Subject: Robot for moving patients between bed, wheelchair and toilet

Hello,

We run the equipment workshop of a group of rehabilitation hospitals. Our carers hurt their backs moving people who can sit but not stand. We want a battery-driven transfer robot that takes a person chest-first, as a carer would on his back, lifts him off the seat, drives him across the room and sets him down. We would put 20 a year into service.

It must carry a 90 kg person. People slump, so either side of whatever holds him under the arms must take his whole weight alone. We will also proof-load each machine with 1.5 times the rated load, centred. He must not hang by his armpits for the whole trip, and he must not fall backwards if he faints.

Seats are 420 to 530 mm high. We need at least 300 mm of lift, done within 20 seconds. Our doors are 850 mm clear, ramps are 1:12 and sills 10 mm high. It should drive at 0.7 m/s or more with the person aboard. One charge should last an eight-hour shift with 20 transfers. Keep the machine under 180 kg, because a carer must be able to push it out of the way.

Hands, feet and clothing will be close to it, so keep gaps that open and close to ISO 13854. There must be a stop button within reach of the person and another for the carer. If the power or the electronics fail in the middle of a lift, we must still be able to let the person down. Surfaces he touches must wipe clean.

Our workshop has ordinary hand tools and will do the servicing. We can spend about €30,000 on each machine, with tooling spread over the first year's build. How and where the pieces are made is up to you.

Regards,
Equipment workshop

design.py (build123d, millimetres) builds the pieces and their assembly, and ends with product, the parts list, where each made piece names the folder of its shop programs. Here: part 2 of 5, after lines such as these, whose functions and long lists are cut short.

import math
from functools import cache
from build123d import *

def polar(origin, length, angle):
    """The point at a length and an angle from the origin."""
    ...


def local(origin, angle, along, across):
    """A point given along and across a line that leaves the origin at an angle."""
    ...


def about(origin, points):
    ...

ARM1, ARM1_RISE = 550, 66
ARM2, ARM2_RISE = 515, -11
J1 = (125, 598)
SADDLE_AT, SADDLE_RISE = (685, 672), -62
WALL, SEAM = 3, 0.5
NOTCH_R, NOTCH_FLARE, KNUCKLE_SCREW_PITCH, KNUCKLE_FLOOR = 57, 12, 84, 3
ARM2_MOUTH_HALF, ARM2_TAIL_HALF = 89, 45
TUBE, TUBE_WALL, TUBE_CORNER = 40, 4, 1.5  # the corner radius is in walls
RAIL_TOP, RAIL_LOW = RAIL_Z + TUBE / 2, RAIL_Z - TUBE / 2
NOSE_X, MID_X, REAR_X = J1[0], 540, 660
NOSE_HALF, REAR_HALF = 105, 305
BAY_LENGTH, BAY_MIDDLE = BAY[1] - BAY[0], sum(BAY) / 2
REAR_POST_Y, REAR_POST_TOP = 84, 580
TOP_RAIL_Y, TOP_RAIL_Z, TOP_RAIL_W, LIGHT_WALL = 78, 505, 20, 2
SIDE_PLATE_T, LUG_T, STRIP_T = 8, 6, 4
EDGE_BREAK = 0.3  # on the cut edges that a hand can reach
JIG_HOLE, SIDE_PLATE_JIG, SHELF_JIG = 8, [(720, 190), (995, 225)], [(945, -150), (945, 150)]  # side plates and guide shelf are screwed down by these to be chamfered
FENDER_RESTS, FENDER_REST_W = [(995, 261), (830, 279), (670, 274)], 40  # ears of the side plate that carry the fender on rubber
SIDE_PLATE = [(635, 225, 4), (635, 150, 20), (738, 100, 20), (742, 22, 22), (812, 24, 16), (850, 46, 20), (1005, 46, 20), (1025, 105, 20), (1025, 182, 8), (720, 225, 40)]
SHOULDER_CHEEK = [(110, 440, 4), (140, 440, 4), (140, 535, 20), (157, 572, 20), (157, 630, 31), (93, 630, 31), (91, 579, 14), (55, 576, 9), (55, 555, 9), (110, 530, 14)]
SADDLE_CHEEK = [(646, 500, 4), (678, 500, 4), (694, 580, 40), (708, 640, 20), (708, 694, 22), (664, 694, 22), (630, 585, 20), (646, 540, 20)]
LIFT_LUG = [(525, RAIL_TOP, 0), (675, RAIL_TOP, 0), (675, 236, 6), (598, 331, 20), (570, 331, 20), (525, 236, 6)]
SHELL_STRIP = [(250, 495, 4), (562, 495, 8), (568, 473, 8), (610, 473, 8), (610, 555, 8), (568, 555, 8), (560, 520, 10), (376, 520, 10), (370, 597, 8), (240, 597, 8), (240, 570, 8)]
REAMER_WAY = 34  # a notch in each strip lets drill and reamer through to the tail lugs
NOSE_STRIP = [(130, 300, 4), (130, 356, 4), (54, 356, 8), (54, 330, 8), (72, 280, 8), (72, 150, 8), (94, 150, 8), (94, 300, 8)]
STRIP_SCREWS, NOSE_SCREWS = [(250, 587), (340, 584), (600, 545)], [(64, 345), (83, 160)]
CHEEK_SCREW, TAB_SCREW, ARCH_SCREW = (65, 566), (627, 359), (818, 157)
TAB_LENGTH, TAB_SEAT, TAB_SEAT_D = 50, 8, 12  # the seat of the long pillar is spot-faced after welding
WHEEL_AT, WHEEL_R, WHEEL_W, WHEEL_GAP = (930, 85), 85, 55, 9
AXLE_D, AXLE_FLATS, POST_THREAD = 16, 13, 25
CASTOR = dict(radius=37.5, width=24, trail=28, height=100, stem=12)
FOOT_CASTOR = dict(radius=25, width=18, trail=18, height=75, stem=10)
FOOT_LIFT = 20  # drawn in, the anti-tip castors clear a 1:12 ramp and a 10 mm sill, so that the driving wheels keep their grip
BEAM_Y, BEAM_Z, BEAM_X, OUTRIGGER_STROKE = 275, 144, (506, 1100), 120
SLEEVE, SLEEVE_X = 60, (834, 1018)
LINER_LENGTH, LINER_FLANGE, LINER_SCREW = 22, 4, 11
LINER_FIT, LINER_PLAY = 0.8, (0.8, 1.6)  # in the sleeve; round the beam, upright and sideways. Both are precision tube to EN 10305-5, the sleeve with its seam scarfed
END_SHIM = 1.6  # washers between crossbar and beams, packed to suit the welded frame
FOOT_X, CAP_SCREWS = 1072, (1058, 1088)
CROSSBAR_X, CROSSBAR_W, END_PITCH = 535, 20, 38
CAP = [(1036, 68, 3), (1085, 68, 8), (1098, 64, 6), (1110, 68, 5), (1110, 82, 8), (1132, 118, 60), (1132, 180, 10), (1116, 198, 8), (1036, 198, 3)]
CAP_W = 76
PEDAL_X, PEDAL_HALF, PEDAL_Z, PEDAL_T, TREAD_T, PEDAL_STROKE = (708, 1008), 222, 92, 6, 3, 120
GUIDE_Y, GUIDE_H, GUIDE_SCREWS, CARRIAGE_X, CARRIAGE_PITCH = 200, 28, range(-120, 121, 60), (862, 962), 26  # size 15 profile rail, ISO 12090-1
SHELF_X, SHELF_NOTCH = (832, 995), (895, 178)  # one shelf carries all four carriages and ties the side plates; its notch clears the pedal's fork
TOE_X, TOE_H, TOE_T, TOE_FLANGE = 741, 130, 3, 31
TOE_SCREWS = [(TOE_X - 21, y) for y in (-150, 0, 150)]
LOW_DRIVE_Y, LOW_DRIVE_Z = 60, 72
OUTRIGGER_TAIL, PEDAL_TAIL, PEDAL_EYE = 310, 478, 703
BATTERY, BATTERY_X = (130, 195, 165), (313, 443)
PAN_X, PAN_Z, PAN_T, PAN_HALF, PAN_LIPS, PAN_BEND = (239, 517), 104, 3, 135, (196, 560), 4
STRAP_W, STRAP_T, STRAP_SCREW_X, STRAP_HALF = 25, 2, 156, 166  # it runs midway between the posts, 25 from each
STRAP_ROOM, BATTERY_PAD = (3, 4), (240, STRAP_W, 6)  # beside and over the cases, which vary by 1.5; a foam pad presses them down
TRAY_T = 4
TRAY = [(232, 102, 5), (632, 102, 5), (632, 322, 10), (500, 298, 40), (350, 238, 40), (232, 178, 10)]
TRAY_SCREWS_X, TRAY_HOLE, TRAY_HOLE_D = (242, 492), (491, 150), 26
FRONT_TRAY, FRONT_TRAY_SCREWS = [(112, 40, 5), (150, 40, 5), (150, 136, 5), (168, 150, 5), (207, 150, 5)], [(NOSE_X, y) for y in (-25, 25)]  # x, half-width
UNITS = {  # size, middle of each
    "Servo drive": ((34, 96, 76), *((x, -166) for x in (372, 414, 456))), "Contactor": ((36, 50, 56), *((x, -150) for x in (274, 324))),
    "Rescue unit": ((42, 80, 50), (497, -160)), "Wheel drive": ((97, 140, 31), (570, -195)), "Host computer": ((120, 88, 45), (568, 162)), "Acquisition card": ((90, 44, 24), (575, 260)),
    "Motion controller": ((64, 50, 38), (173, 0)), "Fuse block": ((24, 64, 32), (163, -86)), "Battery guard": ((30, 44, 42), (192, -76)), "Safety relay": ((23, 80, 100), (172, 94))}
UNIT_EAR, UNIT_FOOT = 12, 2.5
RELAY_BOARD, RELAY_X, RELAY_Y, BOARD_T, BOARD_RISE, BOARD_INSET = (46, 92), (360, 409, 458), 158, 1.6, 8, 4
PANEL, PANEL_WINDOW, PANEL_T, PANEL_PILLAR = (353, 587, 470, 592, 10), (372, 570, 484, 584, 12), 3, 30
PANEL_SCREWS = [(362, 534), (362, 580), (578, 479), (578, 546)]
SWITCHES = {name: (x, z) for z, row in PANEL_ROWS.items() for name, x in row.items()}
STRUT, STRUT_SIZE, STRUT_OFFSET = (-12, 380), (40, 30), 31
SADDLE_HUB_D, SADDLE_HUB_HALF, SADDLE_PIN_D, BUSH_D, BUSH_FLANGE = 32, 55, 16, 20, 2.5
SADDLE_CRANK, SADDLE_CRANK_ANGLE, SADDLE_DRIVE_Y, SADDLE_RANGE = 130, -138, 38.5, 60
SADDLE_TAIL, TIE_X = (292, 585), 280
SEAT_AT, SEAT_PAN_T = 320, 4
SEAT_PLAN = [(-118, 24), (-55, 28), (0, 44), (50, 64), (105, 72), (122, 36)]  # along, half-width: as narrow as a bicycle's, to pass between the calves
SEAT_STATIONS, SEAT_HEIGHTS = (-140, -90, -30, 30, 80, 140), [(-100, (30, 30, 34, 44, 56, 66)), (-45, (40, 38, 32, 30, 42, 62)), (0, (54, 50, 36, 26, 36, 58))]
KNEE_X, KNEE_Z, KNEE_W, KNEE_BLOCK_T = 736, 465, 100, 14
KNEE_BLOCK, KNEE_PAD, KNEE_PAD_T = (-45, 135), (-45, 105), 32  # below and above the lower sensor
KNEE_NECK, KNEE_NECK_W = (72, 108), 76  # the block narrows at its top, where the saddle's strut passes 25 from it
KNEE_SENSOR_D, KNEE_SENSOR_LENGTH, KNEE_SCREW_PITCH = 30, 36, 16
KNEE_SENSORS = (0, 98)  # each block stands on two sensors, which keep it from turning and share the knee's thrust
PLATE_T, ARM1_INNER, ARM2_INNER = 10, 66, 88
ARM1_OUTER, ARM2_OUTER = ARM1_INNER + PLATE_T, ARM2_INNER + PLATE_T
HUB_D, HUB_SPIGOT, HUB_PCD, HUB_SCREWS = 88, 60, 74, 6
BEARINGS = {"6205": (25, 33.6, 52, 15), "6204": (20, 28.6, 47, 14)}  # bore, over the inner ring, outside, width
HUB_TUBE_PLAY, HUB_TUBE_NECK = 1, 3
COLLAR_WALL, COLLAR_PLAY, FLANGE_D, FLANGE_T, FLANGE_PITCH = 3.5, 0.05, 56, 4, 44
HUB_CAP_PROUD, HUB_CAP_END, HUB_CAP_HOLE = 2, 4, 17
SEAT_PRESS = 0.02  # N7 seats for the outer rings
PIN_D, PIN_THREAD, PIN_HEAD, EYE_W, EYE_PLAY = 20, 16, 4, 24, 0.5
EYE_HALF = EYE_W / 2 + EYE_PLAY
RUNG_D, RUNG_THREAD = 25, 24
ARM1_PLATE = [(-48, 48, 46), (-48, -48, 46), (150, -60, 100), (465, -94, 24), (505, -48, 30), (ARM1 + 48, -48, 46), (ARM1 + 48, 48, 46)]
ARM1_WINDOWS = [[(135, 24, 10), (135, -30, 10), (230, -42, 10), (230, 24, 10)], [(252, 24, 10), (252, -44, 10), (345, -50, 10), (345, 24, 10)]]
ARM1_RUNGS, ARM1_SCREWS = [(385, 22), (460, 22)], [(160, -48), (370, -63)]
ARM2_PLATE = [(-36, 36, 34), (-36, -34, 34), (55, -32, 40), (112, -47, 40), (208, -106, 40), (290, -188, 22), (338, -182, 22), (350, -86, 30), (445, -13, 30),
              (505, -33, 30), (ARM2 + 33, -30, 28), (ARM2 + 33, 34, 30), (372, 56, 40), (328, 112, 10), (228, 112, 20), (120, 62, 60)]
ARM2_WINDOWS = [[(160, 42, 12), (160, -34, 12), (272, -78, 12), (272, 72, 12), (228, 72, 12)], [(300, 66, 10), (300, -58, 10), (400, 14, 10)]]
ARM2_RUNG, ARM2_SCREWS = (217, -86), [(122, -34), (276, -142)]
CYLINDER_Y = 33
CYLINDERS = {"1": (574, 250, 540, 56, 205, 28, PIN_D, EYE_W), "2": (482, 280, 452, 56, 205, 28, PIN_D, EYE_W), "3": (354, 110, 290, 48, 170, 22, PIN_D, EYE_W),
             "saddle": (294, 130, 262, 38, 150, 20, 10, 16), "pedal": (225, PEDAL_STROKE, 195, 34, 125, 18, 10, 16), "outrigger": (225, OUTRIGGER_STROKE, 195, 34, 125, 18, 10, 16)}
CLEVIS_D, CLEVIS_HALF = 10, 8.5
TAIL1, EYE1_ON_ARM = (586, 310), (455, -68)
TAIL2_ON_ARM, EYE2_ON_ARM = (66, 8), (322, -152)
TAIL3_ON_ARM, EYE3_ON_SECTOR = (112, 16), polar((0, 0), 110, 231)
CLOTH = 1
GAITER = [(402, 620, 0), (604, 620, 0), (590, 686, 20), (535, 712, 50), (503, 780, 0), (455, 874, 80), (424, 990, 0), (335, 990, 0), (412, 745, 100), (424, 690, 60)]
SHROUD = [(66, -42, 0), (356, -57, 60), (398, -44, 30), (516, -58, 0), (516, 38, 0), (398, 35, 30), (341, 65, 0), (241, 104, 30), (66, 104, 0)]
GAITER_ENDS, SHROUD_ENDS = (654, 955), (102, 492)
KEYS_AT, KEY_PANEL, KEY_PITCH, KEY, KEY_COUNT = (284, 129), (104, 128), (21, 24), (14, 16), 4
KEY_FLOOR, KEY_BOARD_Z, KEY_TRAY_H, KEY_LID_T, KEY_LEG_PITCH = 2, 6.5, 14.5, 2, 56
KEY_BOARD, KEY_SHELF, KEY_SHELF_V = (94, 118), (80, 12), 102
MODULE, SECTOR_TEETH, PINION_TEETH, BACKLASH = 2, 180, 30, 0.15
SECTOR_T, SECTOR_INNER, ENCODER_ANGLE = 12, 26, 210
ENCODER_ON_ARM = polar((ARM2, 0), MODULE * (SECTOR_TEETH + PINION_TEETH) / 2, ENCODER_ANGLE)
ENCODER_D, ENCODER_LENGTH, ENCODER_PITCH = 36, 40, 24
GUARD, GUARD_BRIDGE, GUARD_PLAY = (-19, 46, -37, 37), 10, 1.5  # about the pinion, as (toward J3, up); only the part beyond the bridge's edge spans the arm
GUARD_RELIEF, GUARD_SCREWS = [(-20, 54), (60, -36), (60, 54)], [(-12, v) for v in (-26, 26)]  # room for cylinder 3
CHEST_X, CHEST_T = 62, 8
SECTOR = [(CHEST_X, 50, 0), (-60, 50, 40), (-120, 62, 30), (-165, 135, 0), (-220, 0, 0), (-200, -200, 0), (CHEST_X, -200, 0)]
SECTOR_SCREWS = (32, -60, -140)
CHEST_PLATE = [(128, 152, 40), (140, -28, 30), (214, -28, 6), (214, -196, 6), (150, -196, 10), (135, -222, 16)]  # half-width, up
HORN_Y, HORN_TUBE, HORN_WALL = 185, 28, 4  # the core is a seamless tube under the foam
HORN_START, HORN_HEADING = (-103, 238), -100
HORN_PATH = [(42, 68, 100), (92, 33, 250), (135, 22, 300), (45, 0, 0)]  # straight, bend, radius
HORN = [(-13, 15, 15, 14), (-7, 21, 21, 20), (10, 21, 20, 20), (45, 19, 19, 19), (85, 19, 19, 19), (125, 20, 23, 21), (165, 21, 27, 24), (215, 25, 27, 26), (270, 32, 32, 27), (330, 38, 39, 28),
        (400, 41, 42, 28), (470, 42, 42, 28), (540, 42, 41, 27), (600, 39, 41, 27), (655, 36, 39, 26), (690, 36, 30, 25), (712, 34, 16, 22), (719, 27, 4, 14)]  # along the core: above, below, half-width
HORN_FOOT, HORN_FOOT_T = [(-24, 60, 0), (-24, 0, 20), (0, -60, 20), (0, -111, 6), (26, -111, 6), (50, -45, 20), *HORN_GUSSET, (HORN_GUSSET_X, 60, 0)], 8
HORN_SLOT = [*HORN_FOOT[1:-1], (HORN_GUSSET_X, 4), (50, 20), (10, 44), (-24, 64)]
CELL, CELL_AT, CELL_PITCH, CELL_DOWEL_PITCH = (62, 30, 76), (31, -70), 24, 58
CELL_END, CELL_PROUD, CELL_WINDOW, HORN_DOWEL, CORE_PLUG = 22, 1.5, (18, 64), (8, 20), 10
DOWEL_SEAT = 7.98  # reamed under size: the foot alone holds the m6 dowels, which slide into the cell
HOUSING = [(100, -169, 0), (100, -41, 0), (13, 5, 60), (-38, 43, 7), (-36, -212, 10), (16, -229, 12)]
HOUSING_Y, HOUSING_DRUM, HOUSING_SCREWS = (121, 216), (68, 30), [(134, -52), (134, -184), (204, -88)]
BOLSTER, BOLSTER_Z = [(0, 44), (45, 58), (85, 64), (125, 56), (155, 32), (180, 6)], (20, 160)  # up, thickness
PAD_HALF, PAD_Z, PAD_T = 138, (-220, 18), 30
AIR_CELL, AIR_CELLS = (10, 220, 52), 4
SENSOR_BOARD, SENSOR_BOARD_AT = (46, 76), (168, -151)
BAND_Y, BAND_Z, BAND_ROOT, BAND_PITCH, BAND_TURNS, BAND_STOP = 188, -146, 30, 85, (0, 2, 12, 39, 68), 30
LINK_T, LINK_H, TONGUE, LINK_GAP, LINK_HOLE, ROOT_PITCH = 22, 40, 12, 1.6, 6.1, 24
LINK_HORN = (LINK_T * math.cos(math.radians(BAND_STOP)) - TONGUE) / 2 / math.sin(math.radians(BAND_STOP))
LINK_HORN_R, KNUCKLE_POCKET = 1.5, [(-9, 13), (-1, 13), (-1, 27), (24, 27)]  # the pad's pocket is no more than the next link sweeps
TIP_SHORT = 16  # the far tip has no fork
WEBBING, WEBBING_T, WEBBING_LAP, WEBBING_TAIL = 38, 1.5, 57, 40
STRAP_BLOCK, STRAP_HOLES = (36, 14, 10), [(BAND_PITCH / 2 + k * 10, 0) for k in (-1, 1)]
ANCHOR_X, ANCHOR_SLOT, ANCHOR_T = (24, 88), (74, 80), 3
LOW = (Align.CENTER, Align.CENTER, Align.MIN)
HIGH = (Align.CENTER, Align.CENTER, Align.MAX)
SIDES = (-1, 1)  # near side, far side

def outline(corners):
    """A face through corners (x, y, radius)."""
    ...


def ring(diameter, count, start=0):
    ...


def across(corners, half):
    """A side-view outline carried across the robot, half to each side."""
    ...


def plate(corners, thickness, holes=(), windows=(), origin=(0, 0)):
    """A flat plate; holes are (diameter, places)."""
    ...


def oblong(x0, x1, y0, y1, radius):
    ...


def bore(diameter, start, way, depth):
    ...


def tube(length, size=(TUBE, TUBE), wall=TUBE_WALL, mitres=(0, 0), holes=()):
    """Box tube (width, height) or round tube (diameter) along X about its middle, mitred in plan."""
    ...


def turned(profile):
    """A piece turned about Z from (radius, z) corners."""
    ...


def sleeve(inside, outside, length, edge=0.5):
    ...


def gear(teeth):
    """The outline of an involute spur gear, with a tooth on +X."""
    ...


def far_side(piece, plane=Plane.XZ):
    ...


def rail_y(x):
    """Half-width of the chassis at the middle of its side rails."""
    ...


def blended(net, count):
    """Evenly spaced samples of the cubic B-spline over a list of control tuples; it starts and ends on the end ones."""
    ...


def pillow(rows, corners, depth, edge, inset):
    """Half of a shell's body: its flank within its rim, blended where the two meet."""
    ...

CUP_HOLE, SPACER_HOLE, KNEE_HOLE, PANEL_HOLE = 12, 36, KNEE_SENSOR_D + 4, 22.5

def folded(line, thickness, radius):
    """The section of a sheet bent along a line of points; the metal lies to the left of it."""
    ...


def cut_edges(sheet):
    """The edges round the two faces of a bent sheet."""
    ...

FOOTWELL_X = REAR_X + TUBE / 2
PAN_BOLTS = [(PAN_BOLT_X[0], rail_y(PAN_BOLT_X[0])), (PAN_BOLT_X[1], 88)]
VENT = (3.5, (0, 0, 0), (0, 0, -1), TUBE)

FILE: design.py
def make_side_plate():
    with BuildPart() as part:
        add(plate(SIDE_PLATE, SIDE_PLATE_T, [(4, [ARCH_SCREW])], origin=WHEEL_AT))
        add([plate(oblong(x - FENDER_REST_W / 2, x + FENDER_REST_W / 2, RAIL_LOW - 5, z, 4), SIDE_PLATE_T, origin=WHEEL_AT) for x, z in FENDER_RESTS])
        with BuildSketch():
            Circle(AXLE_D / 2 + 0.15)
            Rectangle(AXLE_FLATS + 0.3, 2 * AXLE_D, mode=Mode.INTERSECT)
        extrude(amount=SIDE_PLATE_T, mode=Mode.SUBTRACT)
        with Locations(*about(WHEEL_AT, SIDE_PLATE_JIG)):
            Hole(JIG_HOLE / 2)
    return part.part


COLLAR_SEATS = {bearing: sizes[0] + 2 * COLLAR_WALL for bearing, sizes in BEARINGS.items()}
FLANGE_SCREWS = ring(FLANGE_PITCH, 2)


def collar_holes(bearing, middle):
    return [(COLLAR_SEATS[bearing], [middle]), (4, [local(middle, 0, *p) for p in FLANGE_SCREWS])]


def make_shoulder_cheek():
    return plate(SHOULDER_CHEEK, PLATE_T, [*collar_holes("6205", J1), (4, [CHEEK_SCREW])], origin=J1)


def make_saddle_cheek():
    return plate(SADDLE_CHEEK, LUG_T, [(SADDLE_PIN_D, [SADDLE_AT])], origin=SADDLE_AT)


def make_lift_lug():
    return plate(LIFT_LUG, LUG_T, [(PIN_D, [TAIL1])], origin=TAIL1)


def lug(reach):
    return plate([(-reach, -15, 0), (12, -11, 10), (12, 11, 10), (-reach, 15, 0)], LUG_T, [(CLEVIS_D, [(0, 0)])])


def make_tail_lug():
    (x, z), foot = SADDLE_TAIL, TOP_RAIL_Z + TUBE / 2
    return plate([(TIE_X - TUBE / 2, foot, 0), (TIE_X + TUBE / 2, foot, 0), (x + 12, z + 13, 10), (x - 15, z + 13, 10)], LUG_T, [(CLEVIS_D, [SADDLE_TAIL])], origin=SADDLE_TAIL)


def make_shell_strip():
    (x, z), = about(STRIP_SCREWS[0], [SADDLE_TAIL])
    with BuildPart() as part:
        add(plate(SHELL_STRIP, STRIP_T, [(4, STRIP_SCREWS + PANEL_SCREWS)], origin=STRIP_SCREWS[0]))
        with BuildSketch():
            SlotCenterPoint((x, z + REAMER_WAY), (x, z), REAMER_WAY)
        extrude(amount=STRIP_T, mode=Mode.SUBTRACT)
    return part.part


def make_nose_strip():
    return plate(NOSE_STRIP, STRIP_T, [(4, NOSE_SCREWS)], origin=NOSE_SCREWS[0])


def make_shell_tab():
    with BuildPart() as part:
        add(plate(oblong(-10, TAB_LENGTH - 10, -12, 12, 5), PLATE_T))
        with Locations((0, 0, PLATE_T)):
            CounterBoreHole(2, TAB_SEAT_D / 2, PLATE_T - TAB_SEAT)
    return part.part


def castor_post(diameter, length, stem):
    r = diameter / 2
    return turned([(stem / 2, 0), (r - 1, 0), (r, 1), (r, length - 1), (r - 1, length), (0, length), (0, POST_THREAD), (stem / 2, POST_THREAD)])


def make_castor_post():
    return castor_post(30, RAIL_LOW - CASTOR["height"], CASTOR["stem"])


# ---- Outriggers and pedal
BEAM_MIDDLE, SLEEVE_MIDDLE, SLEEVE_LENGTH = sum(BEAM_X) / 2, sum(SLEEVE_X) / 2, SLEEVE_X[1] - SLEEVE_X[0]
END_SCREWS = [CROSSBAR_X + s * END_PITCH / 2 for s in SIDES]
END_Y = BEAM_Y - TUBE / 2 - END_SHIM - SIDE_PLATE_T
PEDAL_MIDDLE, PEDAL_LENGTH = sum(PEDAL_X) / 2, PEDAL_X[1] - PEDAL_X[0]
FORK_SCREWS = (22, 42)
RAIL_HOLES, FORK_HOLES = [(x, s * GUIDE_Y) for s in SIDES for x in GUIDE_SCREWS], [(PEDAL_EYE + x - PEDAL_MIDDLE, LOW_DRIVE_Y) for x in FORK_SCREWS]
CARRIAGE_HOLES = [(a * CARRIAGE_PITCH / 2, b * CARRIAGE_PITCH / 2) for a in SIDES for b in SIDES]


def make_outrigger_sleeve():
    return tube(SLEEVE_LENGTH, (SLEEVE, SLEEVE), holes=[(4, (s * (SLEEVE_LENGTH / 2 - LINER_SCREW), 0, 0), (0, 0, 1), SLEEVE) for s in SIDES])


def make_liner():
    with BuildPart() as part:
        with BuildSketch():
            RectangleRounded(SLEEVE - 2, SLEEVE - 2, TUBE_CORNER * TUBE_WALL)
        extrude(amount=-LINER_FLANGE)
        with BuildSketch():
            RectangleRounded(SLEEVE - 2 * TUBE_WALL - LINER_FIT, SLEEVE - 2 * TUBE_WALL - LINER_FIT, 3)
        extrude(amount=LINER_LENGTH)
        chamfer(part.faces().sort_by(Axis.Z)[-1].edges(), 0.8)
        with BuildSketch():
            RectangleRounded(TUBE + LINER_PLAY[0], TUBE + LINER_PLAY[1], TUBE_CORNER * TUBE_WALL)
        extrude(amount=LINER_LENGTH, both=True, mode=Mode.SUBTRACT)
        add(bore(4.2, (0, SLEEVE / 2, LINER_SCREW), (0, -1, 0), 12), mode=Mode.SUBTRACT)
    return part.part


def make_outrigger_beam():
    return tube(BEAM_X[1] - BEAM_X[0], holes=[(d, (x - BEAM_MIDDLE, y, 0), (0, 1, 0), 2 * TUBE) for d, y, places in ((6.6, -TUBE, END_SCREWS), (4, 0, CAP_SCREWS)) for x in places])


def make_foot_post():
    return castor_post(28, BEAM_Z - TUBE / 2 - FOOT_CASTOR["height"] - FOOT_LIFT, FOOT_CASTOR["stem"])


def make_crossbar():
    return tube(2 * END_Y, (CROSSBAR_W, TUBE), LIGHT_WALL, holes=[VENT])


def make_end_plate():
    return plate(oblong(-28, 28, -24, 24, 4), SIDE_PLATE_T, [(6.6, [(x - CROSSBAR_X, 0) for x in END_SCREWS])])


def make_crossbar_lug():
    return lug(BEAM_Z - TUBE / 2 - LOW_DRIVE_Z)


@cache
def make_near_cap():
    shape = about((FOOT_X, BEAM_Z), CAP)
    with BuildPart() as part:
        add(across(shape, CAP_W / 2))
        fillet([e for f in part.faces().filter_by(Axis.Y) for e in f.edges()], 2.5)
        add(across([(-50, -100), (35, -100), (35, -60), (54, -24), (56, 34), (42, 51), (-50, 51)], CAP_W / 2 - WALL), mode=Mode.SUBTRACT)
        with Locations((9, (CAP_W - WALL + TUBE / 2) / 2 - CAP_W / 4, 0)):  # pad that lies on the beam
            Box(90, CAP_W / 2 - WALL - TUBE / 2, 20)
        for x in CAP_SCREWS:
            add([bore(4.5, (x - FOOT_X, 0, 0), (0, 1, 0), CAP_W), bore(9, (x - FOOT_X, TUBE / 2 + 12, 0), (0, 1, 0), CAP_W)], mode=Mode.SUBTRACT)
    return part.part


def make_far_cap():
    return far_side(make_near_cap())


def make_guide_shelf():
    half = [(*SHELF_NOTCH, 20), (SHELF_X[0], SHELF_NOTCH[1], 3), (SHELF_X[0], REAR_HALF, 3), (SHELF_X[1], REAR_HALF, 3)]
    holes = [(x + a, s * GUIDE_Y + b) for s in SIDES for x in CARRIAGE_X for a, b in CARRIAGE_HOLES]
    return plate(half + [(x, -y, r) for x, y, r in half[::-1]], SIDE_PLATE_T, [(4.5, holes), (JIG_HOLE, SHELF_JIG)], origin=(CARRIAGE_X[0], 0))


def make_pedal():
    with BuildPart() as part:
        with BuildSketch():
            RectangleRounded(PEDAL_LENGTH, 2 * PEDAL_HALF, 12)
        extrude(amount=PEDAL_T)
        with Locations(*((x, y, PEDAL_T) for x, y in RAIL_HOLES + FORK_HOLES)):
            CounterSinkHole(2.75, 5.6, counter_sink_angle=90)
        with Locations(*about((PEDAL_MIDDLE, 0), TOE_SCREWS)):
            Hole(2.5)
    return part.part


TOE_LINE = [(-TOE_FLANGE, 0), (0, 0), (0, TOE_H)]


def make_toe_board():
    with BuildPart() as part:
        with BuildSketch(Plane.XZ):
            add(folded(TOE_LINE, TOE_T, TOE_T))
        extrude(amount=PEDAL_HALF, both=True)
        with Locations(*about((TOE_X, 0), TOE_SCREWS)):
            Hole(2.75)
    return part.part


def make_tread():
    return plate(oblong(TOE_X + 1 - PEDAL_MIDDLE, PEDAL_LENGTH / 2 - 2, 2 - PEDAL_HALF, PEDAL_HALF - 2, 10), TREAD_T, [(12, RAIL_HOLES + FORK_HOLES)])


def make_pedal_fork():
    rise = PEDAL_Z - LOW_DRIVE_Z
    with BuildPart() as part:
        with Locations((20, 0, rise)):
            Box(64, 2 * (CLEVIS_HALF + LUG_T), rise + 12, align=HIGH)
        with BuildSketch():
            add(outline(oblong(-30, 14, -CLEVIS_HALF, CLEVIS_HALF, 6.5)))
        extrude(amount=rise, both=True, mode=Mode.SUBTRACT)
        add([bore(CLEVIS_D, (0, -20, 0), (0, 1, 0), 40), *(bore(5, (x, 0, rise), (0, 0, -1), 16) for x in FORK_SCREWS)], mode=Mode.SUBTRACT)
    return part.part


# ---- Battery pan, trays and boards
PAN_LINE = [(PAN_LIPS[0], RAIL_LOW - PAN_T), (PAN_X[0], RAIL_LOW - PAN_T), (PAN_X[0], PAN_Z), (PAN_X[1], PAN_Z), (PAN_X[1], RAIL_LOW - PAN_T), (PAN_LIPS[1], RAIL_LOW - PAN_T)]
PAN_ORIGIN = (sum(PAN_X) / 2, PAN_Z)
STRAP_INNER, STRAP_TOP, STRAP_FEET = BATTERY[0] + STRAP_ROOM[0], BATTERY[2] + STRAP_ROOM[1], [z - PAN_Z - PAN_T for z in (RAIL_LOW, RAIL_TOP)]
STRAP_LINE = [(-STRAP_HALF, STRAP_FEET[0]), (-STRAP_INNER, STRAP_FEET[0]), (-STRAP_INNER, STRAP_TOP), (STRAP_INNER, STRAP_TOP), (STRAP_INNER, STRAP_FEET[1]), (STRAP_HALF, STRAP_FEET[1])]


def make_battery_pan():
    with BuildPart() as part:
        with BuildSketch(Plane.XZ):
            add(folded(about(PAN_ORIGIN, PAN_LINE), PAN_T, PAN_BEND))
        extrude(amount=PAN_HALF, both=True)
        chamfer(cut_edges(part.part), EDGE_BREAK)
        add([bore(7, (x - PAN_ORIGIN[0], s * y, 0), (0, 0, 1), 100) for x, y in PAN_BOLTS for s in SIDES], mode=Mode.SUBTRACT)
        add(bore(4.5, (-STRAP_SCREW_X, 0, 0), (0, 0, 1), 100), mode=Mode.SUBTRACT)
    return part.part


def make_pan_lug():
    return lug(PAN_Z - LOW_DRIVE_Z)


BUFFER, CHOCK = (60, 180, 6), (240, 30, 6)


def rubber_strip(length, width, thickness):
    return plate(oblong(-length / 2, length / 2, -width / 2, width / 2, 5), thickness)


def make_battery_buffer():
    return rubber_strip(*BUFFER)


def make_battery_chock():
    return rubber_strip(*CHOCK)


def make_battery_pad():
    return rubber_strip(*BATTERY_PAD)


def make_battery_strap():
    with BuildPart() as part:
        with BuildSketch(Plane.XZ):
            add(folded(STRAP_LINE, STRAP_T, STRAP_T))
        extrude(amount=STRAP_W / 2, both=True)
        add([bore(5, (s * STRAP_SCREW_X, 0, 0), (0, 0, 1), BATTERY[2]) for s in SIDES], mode=Mode.SUBTRACT)
    return part.part


def ears(size, middle):
    return [(middle[0], middle[1] + s * (size[1] + UNIT_EAR) / 2) for s in SIDES]


def board_holes(size, middle=(0, 0)):
    return [(middle[0] + a * (size[0] / 2 - BOARD_INSET), middle[1] + b * (size[1] / 2 - BOARD_INSET)) for a in SIDES for b in SIDES]


UNIT_SCREWS = [p for size, *middles in UNITS.values() for middle in middles for p in ears(size, middle)]
RELAY_SCREWS = [p for x in RELAY_X for p in board_holes(RELAY_BOARD, (x, RELAY_Y))]


def tray(s):
    holes = [(4.5, [(x, s * rail_y(x)) for x in TRAY_SCREWS_X]), (3, [(x, y) for x, y in UNIT_SCREWS if x > PAN_X[0] and y * s > 0]), *[(3, RELAY_SCREWS), (TRAY_HOLE_D, [TRAY_HOLE])] * (s > 0)]
    return plate([(x, s * y, r) for x, y, r in TRAY], TRAY_T, holes, origin=(BAY_MIDDLE, 0))


def make_drive_tray():
    return tray(-1)


def make_control_tray():
    return tray(1)


def make_front_tray():
    holes = [(4.5, FRONT_TRAY_SCREWS), (3, [(x, y) for x, y in UNIT_SCREWS if x < PAN_X[0]])]
    return plate(FRONT_TRAY + [(x, -y, r) for x, y, r in FRONT_TRAY[::-1]], TRAY_T, holes, origin=(NOSE_X, 0))


def make_switch_panel():
    return plate(oblong(*PANEL), PANEL_T, [(4.5, PANEL_SCREWS), (PANEL_HOLE, SWITCHES.values())], origin=PANEL_SCREWS[0])  # 22 mm panel holes of IEC 60947-5-1


def board(size):
    return plate(oblong(-size[0] / 2, size[0] / 2, -size[1] / 2, size[1] / 2, 0), BOARD_T, [(3.2, board_holes(size))])


def make_relay_board():
    return board(RELAY_BOARD)


def make_sensor_board():
    return board(SENSOR_BOARD)


def make_key_board():
    return board(KEY_BOARD)


# ---- Saddle and knee baffles
def make_saddle_hub():
    return sleeve(BUSH_D, SADDLE_HUB_D, 2 * SADDLE_HUB_HALF)


def make_saddle_bush():
    r, inside = BUSH_D / 2 + 0.02, SADDLE_PIN_D / 2 + 0.02
    return turned([(inside, BUSH_FLANGE), (14, BUSH_FLANGE), (14, 0), (r, 0), (r, -19), (r - 0.5, -20), (inside, -20)])


def make_saddle_strut():
    return tube(STRUT[1] - STRUT[0], STRUT_SIZE[::-1])


def make_saddle_gusset():
    return plate([(-23, -23, 22), (18, -23, 22), (70, 20, 4), (70, 41, 4), (-8, 41, 4), (-23, 14, 22)], 4, [(SADDLE_HUB_D + 0.2, [(0, 0)])])


def make_saddle_crank():
    """Its upper edge is hollowed to pass under the deck."""
    corners = [(-24, -26, 23), (30, -22, 60), (SADDLE_CRANK - 45, -7, 60), (SADDLE_CRANK + 12, -12, 11), (SADDLE_CRANK + 12, 12, 11), (-24, 26, 23)]
    return plate(corners, LUG_T, [(SADDLE_HUB_D + 0.2, [(0, 0)]), (CLEVIS_D, [(SADDLE_CRANK, 0)])])


def make_seat_pan():
    half = [(0.86 * x, 0.84 * w, 12) for x, w in SEAT_PLAN]
    return plate(half + [(x, -w, r) for x, w, r in half[::-1]], SEAT_PAN_T)


def cushion(rows, corners, edge):
    """A sculpted foam cushion with its flat back on the XZ plane."""
    with BuildPart() as part:
        add(pillow(rows, corners, 80, edge, 0))
        split(bisect_by=Plane.XZ)
    return part.part


def make_seat():
    heights = SEAT_HEIGHTS + [(-z, row) for z, row in SEAT_HEIGHTS[-2::-1]]
    return cushion([(z, list(zip(SEAT_STATIONS, row))) for z, row in heights], [(x, -w, 0, 5) for x, w in SEAT_PLAN] + [(x, w, 0, 5) for x, w in SEAT_PLAN[::-1]], 14)


def pad(width, height, thickness, corner, edge):
    with BuildPart() as part:
        with BuildSketch():
            RectangleRounded(width, height, corner)
        extrude(amount=thickness, taper=3)
        fillet(part.faces().sort_by(Axis.Z)[-1].edges(), edge)
    return part.part


def make_knee_pad():
    return pad(KNEE_W, KNEE_PAD[1] - KNEE_PAD[0], KNEE_PAD_T, 16, 11)


KNEE_BOSS = KNEE_X - FOOTWELL_X - KNEE_SENSOR_LENGTH


def make_knee_block():
    half = [(KNEE_W / 2, KNEE_BLOCK[0], 16), (KNEE_W / 2, KNEE_NECK[0], 16), (KNEE_NECK_W / 2, KNEE_NECK[1], 16), (KNEE_NECK_W / 2, KNEE_BLOCK[1], 16)]
    with BuildPart() as part:
        with BuildSketch():
            add(outline(half + [(-y, z, r) for y, z, r in half[::-1]]))
        extrude(amount=KNEE_BLOCK_T)
        split(bisect_by=Plane((0, KNEE_PAD[1], KNEE_BLOCK_T), z_dir=(0, -1, -3)))
        with Locations(*((0, z) for z in KNEE_SENSORS)):
            Cylinder(KNEE_SENSOR_D / 2, KNEE_BOSS, align=HIGH)
        with Locations(*((s * KNEE_SCREW_PITCH / 2, z, KNEE_BLOCK_T) for z in KNEE_SENSORS for s in SIDES)):
            CounterBoreHole(2.75, 5.1, KNEE_BLOCK_T + KNEE_BOSS - 12)
    return part.part


# ---- Hinges and arms
def hub(half, bearing):
    """A barrel between two plates, with a spigot through each and a bearing seat in each end."""
    seat, width, spigot = (BEARINGS[bearing][2] - SEAT_PRESS) / 2, BEARINGS[bearing][3], HUB_SPIGOT / 2 - 0.02
    end = [(HUB_D / 2, half - 0.5), (HUB_D / 2 - 0.5, half), (spigot, half), (spigot, ARM1_OUTER - 1), (spigot - 1, ARM1_OUTER),
           (seat + 0.5, ARM1_OUTER), (seat, ARM1_OUTER - 0.5), (seat, ARM1_OUTER - width), (seat - 2.5, ARM1_OUTER - width)]
    with BuildPart() as part:
        add(turned(end + [(r, -z) for r, z in end[::-1]]))
        add([bore(6, (x, y, s * half), (0, 0, -s), 20) for s in SIDES for x, y in ring(HUB_PCD, HUB_SCREWS)], mode=Mode.SUBTRACT)
    return part.part


def make_arm_hub():
    return hub(ARM1_INNER, "6205")


def make_chest_hub():
    return hub(SECTOR_INNER, "6204")


COLLAR_REACH = ARM2_OUTER - ARM1_OUTER


def collar_shank(bearing):
    """The radii of a collar or cap, and the corners of its chamfered nose, which touches only the inner ring."""
    a, b = (BEARINGS[bearing][0] + COLLAR_PLAY) / 2, (COLLAR_SEATS[bearing] - COLLAR_PLAY) / 2
    return a, b, [(a, 0.5 - COLLAR_REACH), (a + 0.5, -COLLAR_REACH), (b - 0.5, -COLLAR_REACH), (b, 0.5 - COLLAR_REACH)]


def hub_collar(bearing):
    a, b, nose = collar_shank(bearing)
    with BuildPart() as part:
        add(turned([*nose, (b, 0), (FLANGE_D / 2, 0), (FLANGE_D / 2, FLANGE_T), (a, FLANGE_T)]))
        with Locations(*((x, y, FLANGE_T) for x, y in FLANGE_SCREWS)):
            CounterSinkHole(2.25, 4.48, counter_sink_angle=90)
    return part.part


def hub_cap(bearing):
    a, b, nose = collar_shank(bearing)
    floor = HUB_CAP_PROUD - HUB_CAP_END
    return turned([*nose, (b, HUB_CAP_PROUD), (HUB_CAP_HOLE / 2, HUB_CAP_PROUD), (HUB_CAP_HOLE / 2, floor), (a, floor)])


def hub_tube(bearing):
    """It fills the hub's bore, which keeps it in line with the bearings until the pin is in; only its necks touch the inner rings."""
    diameter, _, outside, width = BEARINGS[bearing]
    length = 2 * (ARM1_OUTER - width)
    end = [((diameter + 1) / 2, 0), ((diameter + 7) / 2, 0), ((diameter + 7) / 2, HUB_TUBE_NECK), ((outside - 5 - HUB_TUBE_PLAY) / 2, HUB_TUBE_NECK)]
    return turned(end + [(r, length - z) for r, z in end[::-1]])


def make_arm_hub_tube():
    return hub_tube("6205")


def make_arm_hub_collar():
    return hub_collar("6205")


def make_arm_hub_cap():
    return hub_cap("6205")


def make_chest_hub_tube():
    return hub_tube("6204")


def make_chest_hub_collar():
    return hub_collar("6204")


def make_chest_hub_cap():
    return hub_cap("6204")


PIN_FLATS, PIN_END, PIN_RELIEF = {20: 27, 25: 32}, 10, 2.5
HINGE_GRIP, PIN_DRAW = FLANGE_T + 2 * ARM2_OUTER + HUB_CAP_PROUD, HUB_CAP_END + 1  # the pin's shoulder stays 1 off the cap's floor


def pin_profile(diameter, grip, head, draw):
    r, thread, shoulder, tip = diameter / 2 - 0.01, PIN_THREAD / 2, draw - grip, -grip - PIN_END
    return [(0, PIN_HEAD), (head, PIN_HEAD), (head, 0), (r, 0), (r, shoulder + 0.8), (r - 0.8, shoulder), (thread - 1.1, shoulder), (thread - 1.1, shoulder - PIN_RELIEF),
            (thread, shoulder - PIN_RELIEF), (thread, tip + 1), (thread - 1, tip), (0, tip)]


def pin(diameter, grip, draw=0):
    """A hexagon-headed pin with an M16 x 1.5 end. With draw its nut clamps the bearings' inner rings; without, it seats on the shoulder and leaves the eye free."""
    with BuildPart() as part:
        add(turned(pin_profile(diameter, grip, diameter / 2 + 2, draw)))
        with BuildSketch():
            RegularPolygon(PIN_FLATS[diameter] / 2, 6, major_radius=False)
        extrude(amount=PIN_HEAD)
    return part.part


def make_hinge_pin():
    return pin(BEARINGS["6205"][0], HINGE_GRIP, PIN_DRAW)

def make_chest_pin():
    return pin(PIN_D, HINGE_GRIP, PIN_DRAW)


def make_arm_2_pin():
    return pin(PIN_D, 2 * ARM2_OUTER)


def make_arm_1_pin():
    return pin(PIN_D, 2 * ARM1_OUTER)


def make_sector_pin():
    return pin(PIN_D, 2 * (SECTOR_INNER + SECTOR_T))


def make_lift_pin():
    return pin(PIN_D, 2 * (EYE_HALF + LUG_T))


CLIPS = {8: (16, 1), 12: (23, 1.3)}  # DIN 6799 groove: outside, thickness
SADDLE_HALF = REAR_POST_Y - TUBE / 2
END_PLAY = 1.5  # between a welded, coated fork and its pin's clip


def clipped_pin(diameter, grip, groove):
    r, a, b = diameter / 2 - 0.02, -grip - END_PLAY, -grip - END_PLAY - 0.1 - CLIPS[groove][1]
    return turned([(0, 3), (diameter / 2 + 2.5, 3), (diameter / 2 + 3, 2.5), (diameter / 2 + 3, 0), (r, 0), (r, a), (groove / 2, a), (groove / 2, b), (r, b), (r, b - 2.2), (r - 0.8, b - 3), (0, b - 3)])


def make_clevis_pin():
    return clipped_pin(CLEVIS_D, 2 * (CLEVIS_HALF + LUG_T), 8)


def make_saddle_pin():
    return clipped_pin(SADDLE_PIN_D, 2 * SADDLE_HALF, 12)


def eye_spacer(room):
    return sleeve(PIN_D + 1, PIN_D + 6, room - EYE_HALF)


def make_short_spacer_1():
    return eye_spacer(ARM1_INNER - CYLINDER_Y)


def make_long_spacer_1():
    return eye_spacer(ARM1_INNER + CYLINDER_Y)


def make_short_spacer_2():
    return eye_spacer(ARM2_INNER - CYLINDER_Y)


def make_long_spacer_2():
    return eye_spacer(ARM2_INNER + CYLINDER_Y)


def make_tail_spacer():
    return eye_spacer(ARM2_INNER)


def make_sector_spacer():
    return eye_spacer(SECTOR_INNER)


def rung(half):
    end = [(0, half - RUNG_THREAD), (4, half - RUNG_THREAD), (4, half), (RUNG_D / 2 - 0.5, half), (RUNG_D / 2, half - 0.5)]
    return turned(end + [(r, -z) for r, z in end[::-1]])


def make_arm_1_rung():
    return rung(ARM1_INNER)


def make_arm_2_rung():
    return rung(ARM2_INNER)


def hub_holes(*middles):
    return [(HUB_SPIGOT, middles), (6.6, [(u + x, v + y) for u, v in middles for x, y in ring(HUB_PCD, HUB_SCREWS)])]


KNUCKLE_SCREWS = [(ARM1, s * KNUCKLE_SCREW_PITCH / 2) for s in SIDES]


def make_arm_1_plate():
    return plate(ARM1_PLATE, PLATE_T, [*hub_holes((0, 0), (ARM1, 0)), (PIN_D, [EYE1_ON_ARM, TAIL2_ON_ARM]), (8.5, ARM1_RUNGS), (4, ARM1_SCREWS + KNUCKLE_SCREWS)], ARM1_WINDOWS)


SHELF_SCREWS = [(KEYS_AT[0] + s * KEY_LEG_PITCH / 2, KEY_SHELF_V) for s in SIDES]
ENCODER_SCREWS = [(ENCODER_ON_ARM[0], ENCODER_ON_ARM[1] + s * ENCODER_PITCH / 2) for s in SIDES]
GUARD_HOLES = [local(ENCODER_ON_ARM, ENCODER_ANGLE - 180, *p) for p in GUARD_SCREWS]


def make_arm_2_plate():
    return plate(ARM2_PLATE, PLATE_T, [*collar_holes("6205", (0, 0)), *collar_holes("6204", (ARM2, 0)), (PIN_D, [EYE2_ON_ARM, TAIL3_ON_ARM]), (8.5, [ARM2_RUNG]), (6.6, SHELF_SCREWS),
                                       (4.5, ENCODER_SCREWS + GUARD_HOLES), (4, ARM2_SCREWS)], ARM2_WINDOWS)


def cloth_form(corners, inset):
    """The form that half of a cylinder's cloth cover is stretched over."""
    with BuildPart() as part:
        with BuildSketch():
            add(outline([(x, y, r or 8) for x, y, r in corners]))
            if inset:
                offset(amount=-inset)
        extrude(amount=CYLINDERS["1"][3] / 2 + CLOTH - inset)
        fillet(part.faces().sort_by(Axis.Z)[-1].edges(), 7 - inset)
    return part.part


def cloth(corners, kept):
    with BuildPart() as part:
        add(cloth_form(corners, 0))
        add(cloth_form(corners, CLOTH), mode=Mode.SUBTRACT)
        extrude(outline(kept), 100, mode=Mode.INTERSECT)
    return part.part


def make_near_gaiter():
    return cloth(about(TAIL1, GAITER), about(TAIL1, oblong(0, 1000, *GAITER_ENDS, 0)))


def make_far_gaiter():
    return far_side(make_near_gaiter(), Plane.XY)


def make_near_shroud():
    return cloth(SHROUD, oblong(*SHROUD_ENDS, -200, 200, 0))


def make_far_shroud():
    return far_side(make_near_shroud(), Plane.XY)


# ---- Key panel
KEY_PLACES = [((i - (KEY_COUNT - 1) / 2) * KEY_PITCH[0], (j - (KEY_COUNT - 1) / 2) * KEY_PITCH[1]) for i in range(KEY_COUNT) for j in range(KEY_COUNT)]
KEY_LEGS = [(s * KEY_LEG_PITCH / 2, 0) for s in SIDES]
KEY_LEG = KEYS_AT[1] - KEY_SHELF_V - KEY_SHELF[1] / 2


def make_key_shelf():
    with BuildPart() as part:
        Box(*KEY_SHELF, 2 * ARM2_INNER)
        add([bore(6, (x, 0, s * ARM2_INNER), (0, 0, -s), 20) for x, _ in KEY_LEGS for s in SIDES], mode=Mode.SUBTRACT)
        add([bore(d, (x, -10, 0), (0, 1, 0), 20) for d, x in ((9, 0), *((4.5, x) for x, _ in KEY_LEGS))], mode=Mode.SUBTRACT)
    return part.part


def make_key_tray():
    with BuildPart() as part:
        with BuildSketch():
            RectangleRounded(*KEY_PANEL, 6)
        extrude(amount=KEY_TRAY_H)
        with BuildSketch(Plane.XY.offset(KEY_FLOOR)):
            RectangleRounded(KEY_BOARD[0] + 2, KEY_BOARD[1] + 2, 2)
        with BuildSketch(Plane.XY.offset(KEY_TRAY_H - 1)):
            RectangleRounded(KEY_PANEL[0] - 4, KEY_PANEL[1] - 4, 4)
        extrude(amount=KEY_TRAY_H, mode=Mode.SUBTRACT)
        with Locations(*board_holes(KEY_BOARD)):
            Cylinder(3.5, KEY_BOARD_Z, align=LOW)
            Cylinder(1.15, KEY_BOARD_Z, align=LOW, mode=Mode.SUBTRACT)
        with Locations(*KEY_LEGS):
            Cylinder(7, KEY_LEG, align=HIGH)
            Cylinder(1.65, KEY_LEG, align=HIGH, mode=Mode.SUBTRACT)
        Hole(4)
    return part.part


def make_key_mat():
    with BuildPart() as part:
        with BuildSketch():
            RectangleRounded(KEY_PANEL[0] - 4.4, KEY_PANEL[1] - 4.4, 4)
            with Locations(*board_holes(KEY_BOARD)):
                Circle(3.7, mode=Mode.SUBTRACT)
        extrude(amount=1)
        with BuildSketch(Plane.XY.offset(1)):
            with Locations(*KEY_PLACES):
                RectangleRounded(*KEY, 2)
        extrude(amount=KEY_LID_T + 1.5, taper=3)
    return part.part


def make_key_lid():
    with BuildPart() as part:
        with BuildSketch():
            RectangleRounded(*KEY_PANEL, 6)
            with Locations(*KEY_PLACES):
                RectangleRounded(KEY[0] + 0.8, KEY[1] + 0.8, 2.4, mode=Mode.SUBTRACT)
        extrude(amount=KEY_LID_T)
        chamfer(part.faces().sort_by(Axis.Z)[-1].outer_wire().edges(), 1)
        with Locations(*board_holes(KEY_BOARD)):
            Cylinder(3.5, KEY_TRAY_H - KEY_BOARD_Z - BOARD_T, align=HIGH)
            Hole(1.65)
    return part.part


# ---- Chest holder
def sector(rim_face):
    with BuildPart() as part:
        add(plate(SECTOR, SECTOR_T, [*hub_holes((0, 0)), (PIN_D, [EYE3_ON_SECTOR]), (12, [LOOM_HOLE])]))
        extrude(rim_face, SECTOR_T, mode=Mode.INTERSECT)
        add([bore(6, (CHEST_X, v, SECTOR_T / 2), (-1, 0, 0), 18) for v in SECTOR_SCREWS], mode=Mode.SUBTRACT)
    return part.part


def make_sector():
    return sector(gear(SECTOR_TEETH))


PINION_HUB = (22, 9)


def pinion(rim_face):
    with BuildPart() as part:
        extrude(rim_face, SECTOR_T)
        with Locations((0, 0, SECTOR_T)):
            Cylinder(PINION_HUB[0] / 2, PINION_HUB[1], align=LOW)
        Hole(3)
        add(bore(4, (0, 0, SECTOR_T + PINION_HUB[1] / 2), (0, -1, 0), PINION_HUB[0]), mode=Mode.SUBTRACT)
    return part.part


def make_pinion():
    return pinion(gear(PINION_TEETH))


def make_gear_guard():
    half, slot, start = ARM2_TAIL_HALF - 1, SECTOR_T + 2 * GUARD_PLAY, SECTOR_INNER - GUARD_PLAY
    room = lambda teeth: MODULE * (teeth / 2 + 1) + GUARD_PLAY
    with BuildPart() as part:
        extrude(outline(oblong(GUARD_BRIDGE, *GUARD[1:], 4)), half, both=True)
        extrude(Pos(0, 0, half) * outline(oblong(*GUARD, 4)), start - WALL - half)
        extrude(outline(GUARD_RELIEF), SECTOR_INNER - 0.5, both=True, mode=Mode.SUBTRACT)
        add([bore(2 * room(SECTOR_TEETH), (MODULE * (SECTOR_TEETH + PINION_TEETH) / 2, 0, s * start), (0, 0, s), slot) for s in SIDES], mode=Mode.SUBTRACT)
        for width, depth in ((2 * room(PINION_TEETH), slot), (PINION_HUB[0] + 2 * GUARD_PLAY, half)):  # open at the back, to slide over the pinion and its hub
            with BuildSketch(Plane.XY.offset(start)):
                SlotCenterPoint((GUARD[0], 0), (0, 0), width)
            extrude(amount=depth, mode=Mode.SUBTRACT)
        with Locations(*((u, v, ARM2_INNER) for u, v in GUARD_SCREWS)):
            Cylinder(6, ARM2_INNER - half, align=HIGH)
            Cylinder(1.65, 18, align=HIGH, mode=Mode.SUBTRACT)
    return part.part


CELL_Y = HORN_Y - HORN_FOOT_T / 2 - CELL[1] / 2
CELL_BACK_SCREWS = [(s * CELL_Y, CELL_AT[1] + k * (CELL[2] / 2 - 12)) for s in SIDES for k in SIDES]
CELL_SIDE_SCREWS, CELL_DOWELS = ([(CELL_AT[0] - (CELL[0] - CELL_END) / 2, CELL_AT[1] + k * pitch / 2) for k in SIDES] for pitch in (CELL_PITCH, CELL_DOWEL_PITCH))
SECTOR_EDGE_SCREWS = [(s * (SECTOR_INNER + SECTOR_T / 2), v) for s in SIDES for v in SECTOR_SCREWS]
ROOT_SCREWS = [(s * BAND_Y, BAND_Z + k * ROOT_PITCH / 2) for s in SIDES for k in SIDES]
HOUSING_HOLES = [(s * y, v) for s in SIDES for y, v in HOUSING_SCREWS]
HOSE_HOLE, LOOM_HOLE = (132, -152), (40, -128)


def make_chest_plate():
    holes = [(8.5, CELL_BACK_SCREWS), (5.5, ROOT_SCREWS), (4.5, HOUSING_HOLES), (3, board_holes(SENSOR_BOARD, SENSOR_BOARD_AT)), (11, [HOSE_HOLE])]
    with BuildPart() as part:
        add(plate(CHEST_PLATE + [(-y, v, r) for y, v, r in CHEST_PLATE[::-1]], CHEST_T, holes))
        with Locations(*((y, v, CHEST_T) for y, v in SECTOR_EDGE_SCREWS)):
            CounterSinkHole(3.3, 6.72, counter_sink_angle=90)
    return part.part


def make_chest_pad():
    return pad(AIR_CELL[1] + 24, PAD_Z[1] - PAD_Z[0], PAD_T, 18, 8)


def make_chest_bolster():
    rows = [(v, [(k * (PAD_HALF + 10) / 2, t * f) for k, f in zip(range(-2, 3), (1, 1, 0.92, 1, 1))]) for v, t in BOLSTER]
    return cushion(rows, [(-PAD_HALF, BOLSTER_Z[0], 40, 5), (PAD_HALF, BOLSTER_Z[0], 40, 5), (PAD_HALF - 4, BOLSTER_Z[1], 46, 5), (4 - PAD_HALF, BOLSTER_Z[1], 46, 5)], 10)


def on_core(distance):
    """Place and heading at a distance along the horn's core; it runs on straight past both ends."""
    place, heading = HORN_START, HORN_HEADING
    for straight, bend, radius in HORN_PATH:
        if distance <= straight or not bend:
            return polar(place, distance, heading), heading
        turn = min(bend, math.degrees((distance - straight) / radius))
        place, heading = polar(local(place, heading, straight, radius), radius, heading + turn - 90), heading + turn
        distance -= straight + math.radians(turn) * radius
        if turn < bend:
            return place, heading


def core_line(below=0):
    """The core's centre line, or one that runs below it."""
    at, edges, run = lambda s: local(*on_core(s), 0, -below), [], 0
    for straight, bend, radius in HORN_PATH:
        arc = math.radians(bend) * radius
        edges.append(Edge.make_line(at(run), at(run + straight)))
        edges += [Edge.make_three_point_arc(*(at(run + straight + arc * k / 2) for k in range(3)))] if bend else []
        run += straight + arc
    return Wire(edges)


def core_rod(hollow):
    with BuildPart() as part:
        with BuildSketch(Plane(HORN_START, z_dir=polar((0, 0), 1, HORN_HEADING))):
            Circle(HORN_TUBE / 2)
            if hollow:
                Circle(HORN_TUBE / 2 - HORN_WALL, mode=Mode.SUBTRACT)
        sweep(path=core_line())
    return part.part


def make_horn_core():
    return core_rod(True)


def make_horn_foot():
    edge = core_line(HORN_TUBE / 2)
    corners = [edge @ 1, Vector(450, -200), Vector(-200, -200), Vector(-200, 250), edge @ 0]
    with BuildPart() as part:
        add(plate(HORN_FOOT, HORN_FOOT_T, [(8.5, CELL_SIDE_SCREWS), (DOWEL_SEAT, CELL_DOWELS)]))
        extrude(Face(Wire([*edge.edges(), *(Edge.make_line(a, b) for a, b in zip(corners, corners[1:]))])), HORN_FOOT_T, both=True, mode=Mode.INTERSECT)
    return part.part


@cache
def horn_body():
    arch, sections = [(0, -1), (1, -1), (1.1, -1), (1.1, 1), (1, 1), (0, 1)], []
    for distance, above, below, half in blended(HORN, 2 * len(HORN) - 1):
        at = lambda up, out: (*local(*on_core(distance), 0, (above - below) / 2 + (above + below) / 2 * up), half * out)
        sections.append(Wire([Edge.make_bezier(*(at(s * up, s * out) for up, out in arch)) for s in SIDES]))
    return Solid.make_loft(sections)


def make_horn():
    with BuildPart() as part:
        add(horn_body())
        add(core_rod(False), mode=Mode.SUBTRACT)
        extrude(outline(HORN_SLOT), HORN_FOOT_T / 2, both=True, mode=Mode.SUBTRACT)
    return part.part


def housing_body(inset):
    width = HOUSING_Y[1] - HOUSING_Y[0]
    with BuildPart() as part:
        with BuildSketch(Plane.XY.offset(inset)):
            add(outline([(x, y, r or 7) for x, y, r in HOUSING]))
            if inset:
                offset(amount=-inset)
        extrude(amount=width - 2 * inset)
        fillet(part.faces().sort_by(Axis.Z)[-1].edges(), 6 - inset)
        with BuildPart():
            with BuildSketch(Plane.XZ):
                add(outline([(0, inset), (HOUSING_DRUM[0] - inset, inset), (HOUSING_DRUM[0] - inset, HOUSING_DRUM[1] - inset, 12 - inset), (0, HOUSING_DRUM[1] - inset)]))
            revolve(axis=Axis.Z)
            split(bisect_by=Plane.YZ.offset(CHEST_X - inset), keep=Keep.BOTTOM)  # a flat wall closes the drum at the chest plate
    return part.part


@cache
def make_near_housing():
    with BuildPart() as part:
        add(housing_body(0))
        add(housing_body(WALL), mode=Mode.SUBTRACT)
        split(bisect_by=Plane.YZ.offset(CHEST_X), keep=Keep.BOTTOM)
        for y, v in HOUSING_SCREWS:  # screw pillars
            add(bore(11, (CHEST_X, v, y - HOUSING_Y[0]), (-1, 0, 0), CHEST_X + 35))
            add(bore(3.3, (CHEST_X, v, y - HOUSING_Y[0]), (-1, 0, 0), 14), mode=Mode.SUBTRACT)
        with Locations((23, 5, HORN_Y - HOUSING_Y[0])):  # slot for the horn's foot
            Box(100, 80, HORN_FOOT_T + 3, mode=Mode.SUBTRACT)
        with Locations((CHEST_X, LOOM_HOLE[1], 0)):  # notch for the loom
            Box(2 * (CHEST_X - LOOM_HOLE[0]) + 14, 14, 2 * WALL + 1, mode=Mode.SUBTRACT)
    return part.part


def make_far_housing():
    return far_side(make_near_housing(), Plane.XY)


TONGUE_NOSE = [(-TONGUE / 2, -s * TONGUE / 2, TONGUE / 2 - 0.1) for s in SIDES]


def link_layers(root, short=0):
    """Lower and upper outline of a link. A tongue swings in the next link's fork, whose horns stop it and whose bottom props it. A short link has no fork at its end."""
    end, w, t = BAND_ROOT if root else BAND_PITCH, LINK_T / 2, TONGUE / 2
    tongue, foot = [(25, w, 0), (13, t, 8), *TONGUE_NOSE, (13, -t, 8), (25, -w, 0)], [(0, w, 0), (0, -w, 0)]
    fork = [(end + LINK_HORN, -w, LINK_HORN_R), (end - 12.55, 0, t + 0.15), (end + LINK_HORN, w, LINK_HORN_R)]
    turn = lambda corners: [(end - x, -y, r) for x, y, r in corners]
    return outline((foot if root else tongue) + ([(end - short, s * w) for s in SIDES] if short else fork)), outline(turn(tongue) + (foot if root else turn(fork)))


def link(root, short=0):
    lower, upper = link_layers(root, short)
    with BuildPart() as part:
        extrude(Pos(0, 0, -LINK_H / 2) * lower, (LINK_H - LINK_GAP) / 2)
        extrude((lower & upper).face(), LINK_GAP / 2, both=True)
        extrude(Pos(0, 0, LINK_GAP / 2) * upper, (LINK_H - LINK_GAP) / 2)
        with Locations(*((x, 0) for x in ([BAND_ROOT] if root else [0, BAND_PITCH]))):
            Hole(LINK_HOLE / 2)
        if root:
            add([bore(5, (0, 0, s * ROOT_PITCH / 2), (1, 0, 0), 14) for s in SIDES], mode=Mode.SUBTRACT)
    return part.part


def make_band_link():
    return link(False)


def make_band_root():
    return link(True)


def make_band_tip():
    return link(False, TIP_SHORT)


def make_strap_link():
    with BuildPart() as part:
        add(link(False))
        add([bore(5, (x, -LINK_T / 2, z), (0, 1, 0), LINK_T) for x, z in STRAP_HOLES], mode=Mode.SUBTRACT)
    return part.part


def make_strap_block():
    length, width, thickness = STRAP_BLOCK
    return plate(oblong((BAND_PITCH - length) / 2, (BAND_PITCH + length) / 2, -width / 2, width / 2, 3), thickness, [(5.5, STRAP_HOLES)])


def make_strap_anchor():
    half = [(ANCHOR_X[0], 10, 6), (ANCHOR_SLOT[0] - 8, WEBBING / 2 + 7, 8), (ANCHOR_X[1], WEBBING / 2 + 7, 5)]
    return plate(half + [(x, -y, r) for x, y, r in half[::-1]], ANCHOR_T, [(5.5, STRAP_HOLES)], [oblong(*ANCHOR_SLOT, -WEBBING / 2 - 1, WEBBING / 2 + 1, 1)])


def on_link(s, place, along, outward):
    """A point of the band's plan, along and outside a link of the arm on side s."""
    knuckle = (BAND_ROOT, s * BAND_Y)
    for turn in BAND_TURNS[:place]:
        knuckle = polar(knuckle, BAND_PITCH, -s * turn)
    return local(knuckle, -s * BAND_TURNS[place], along, s * outward)
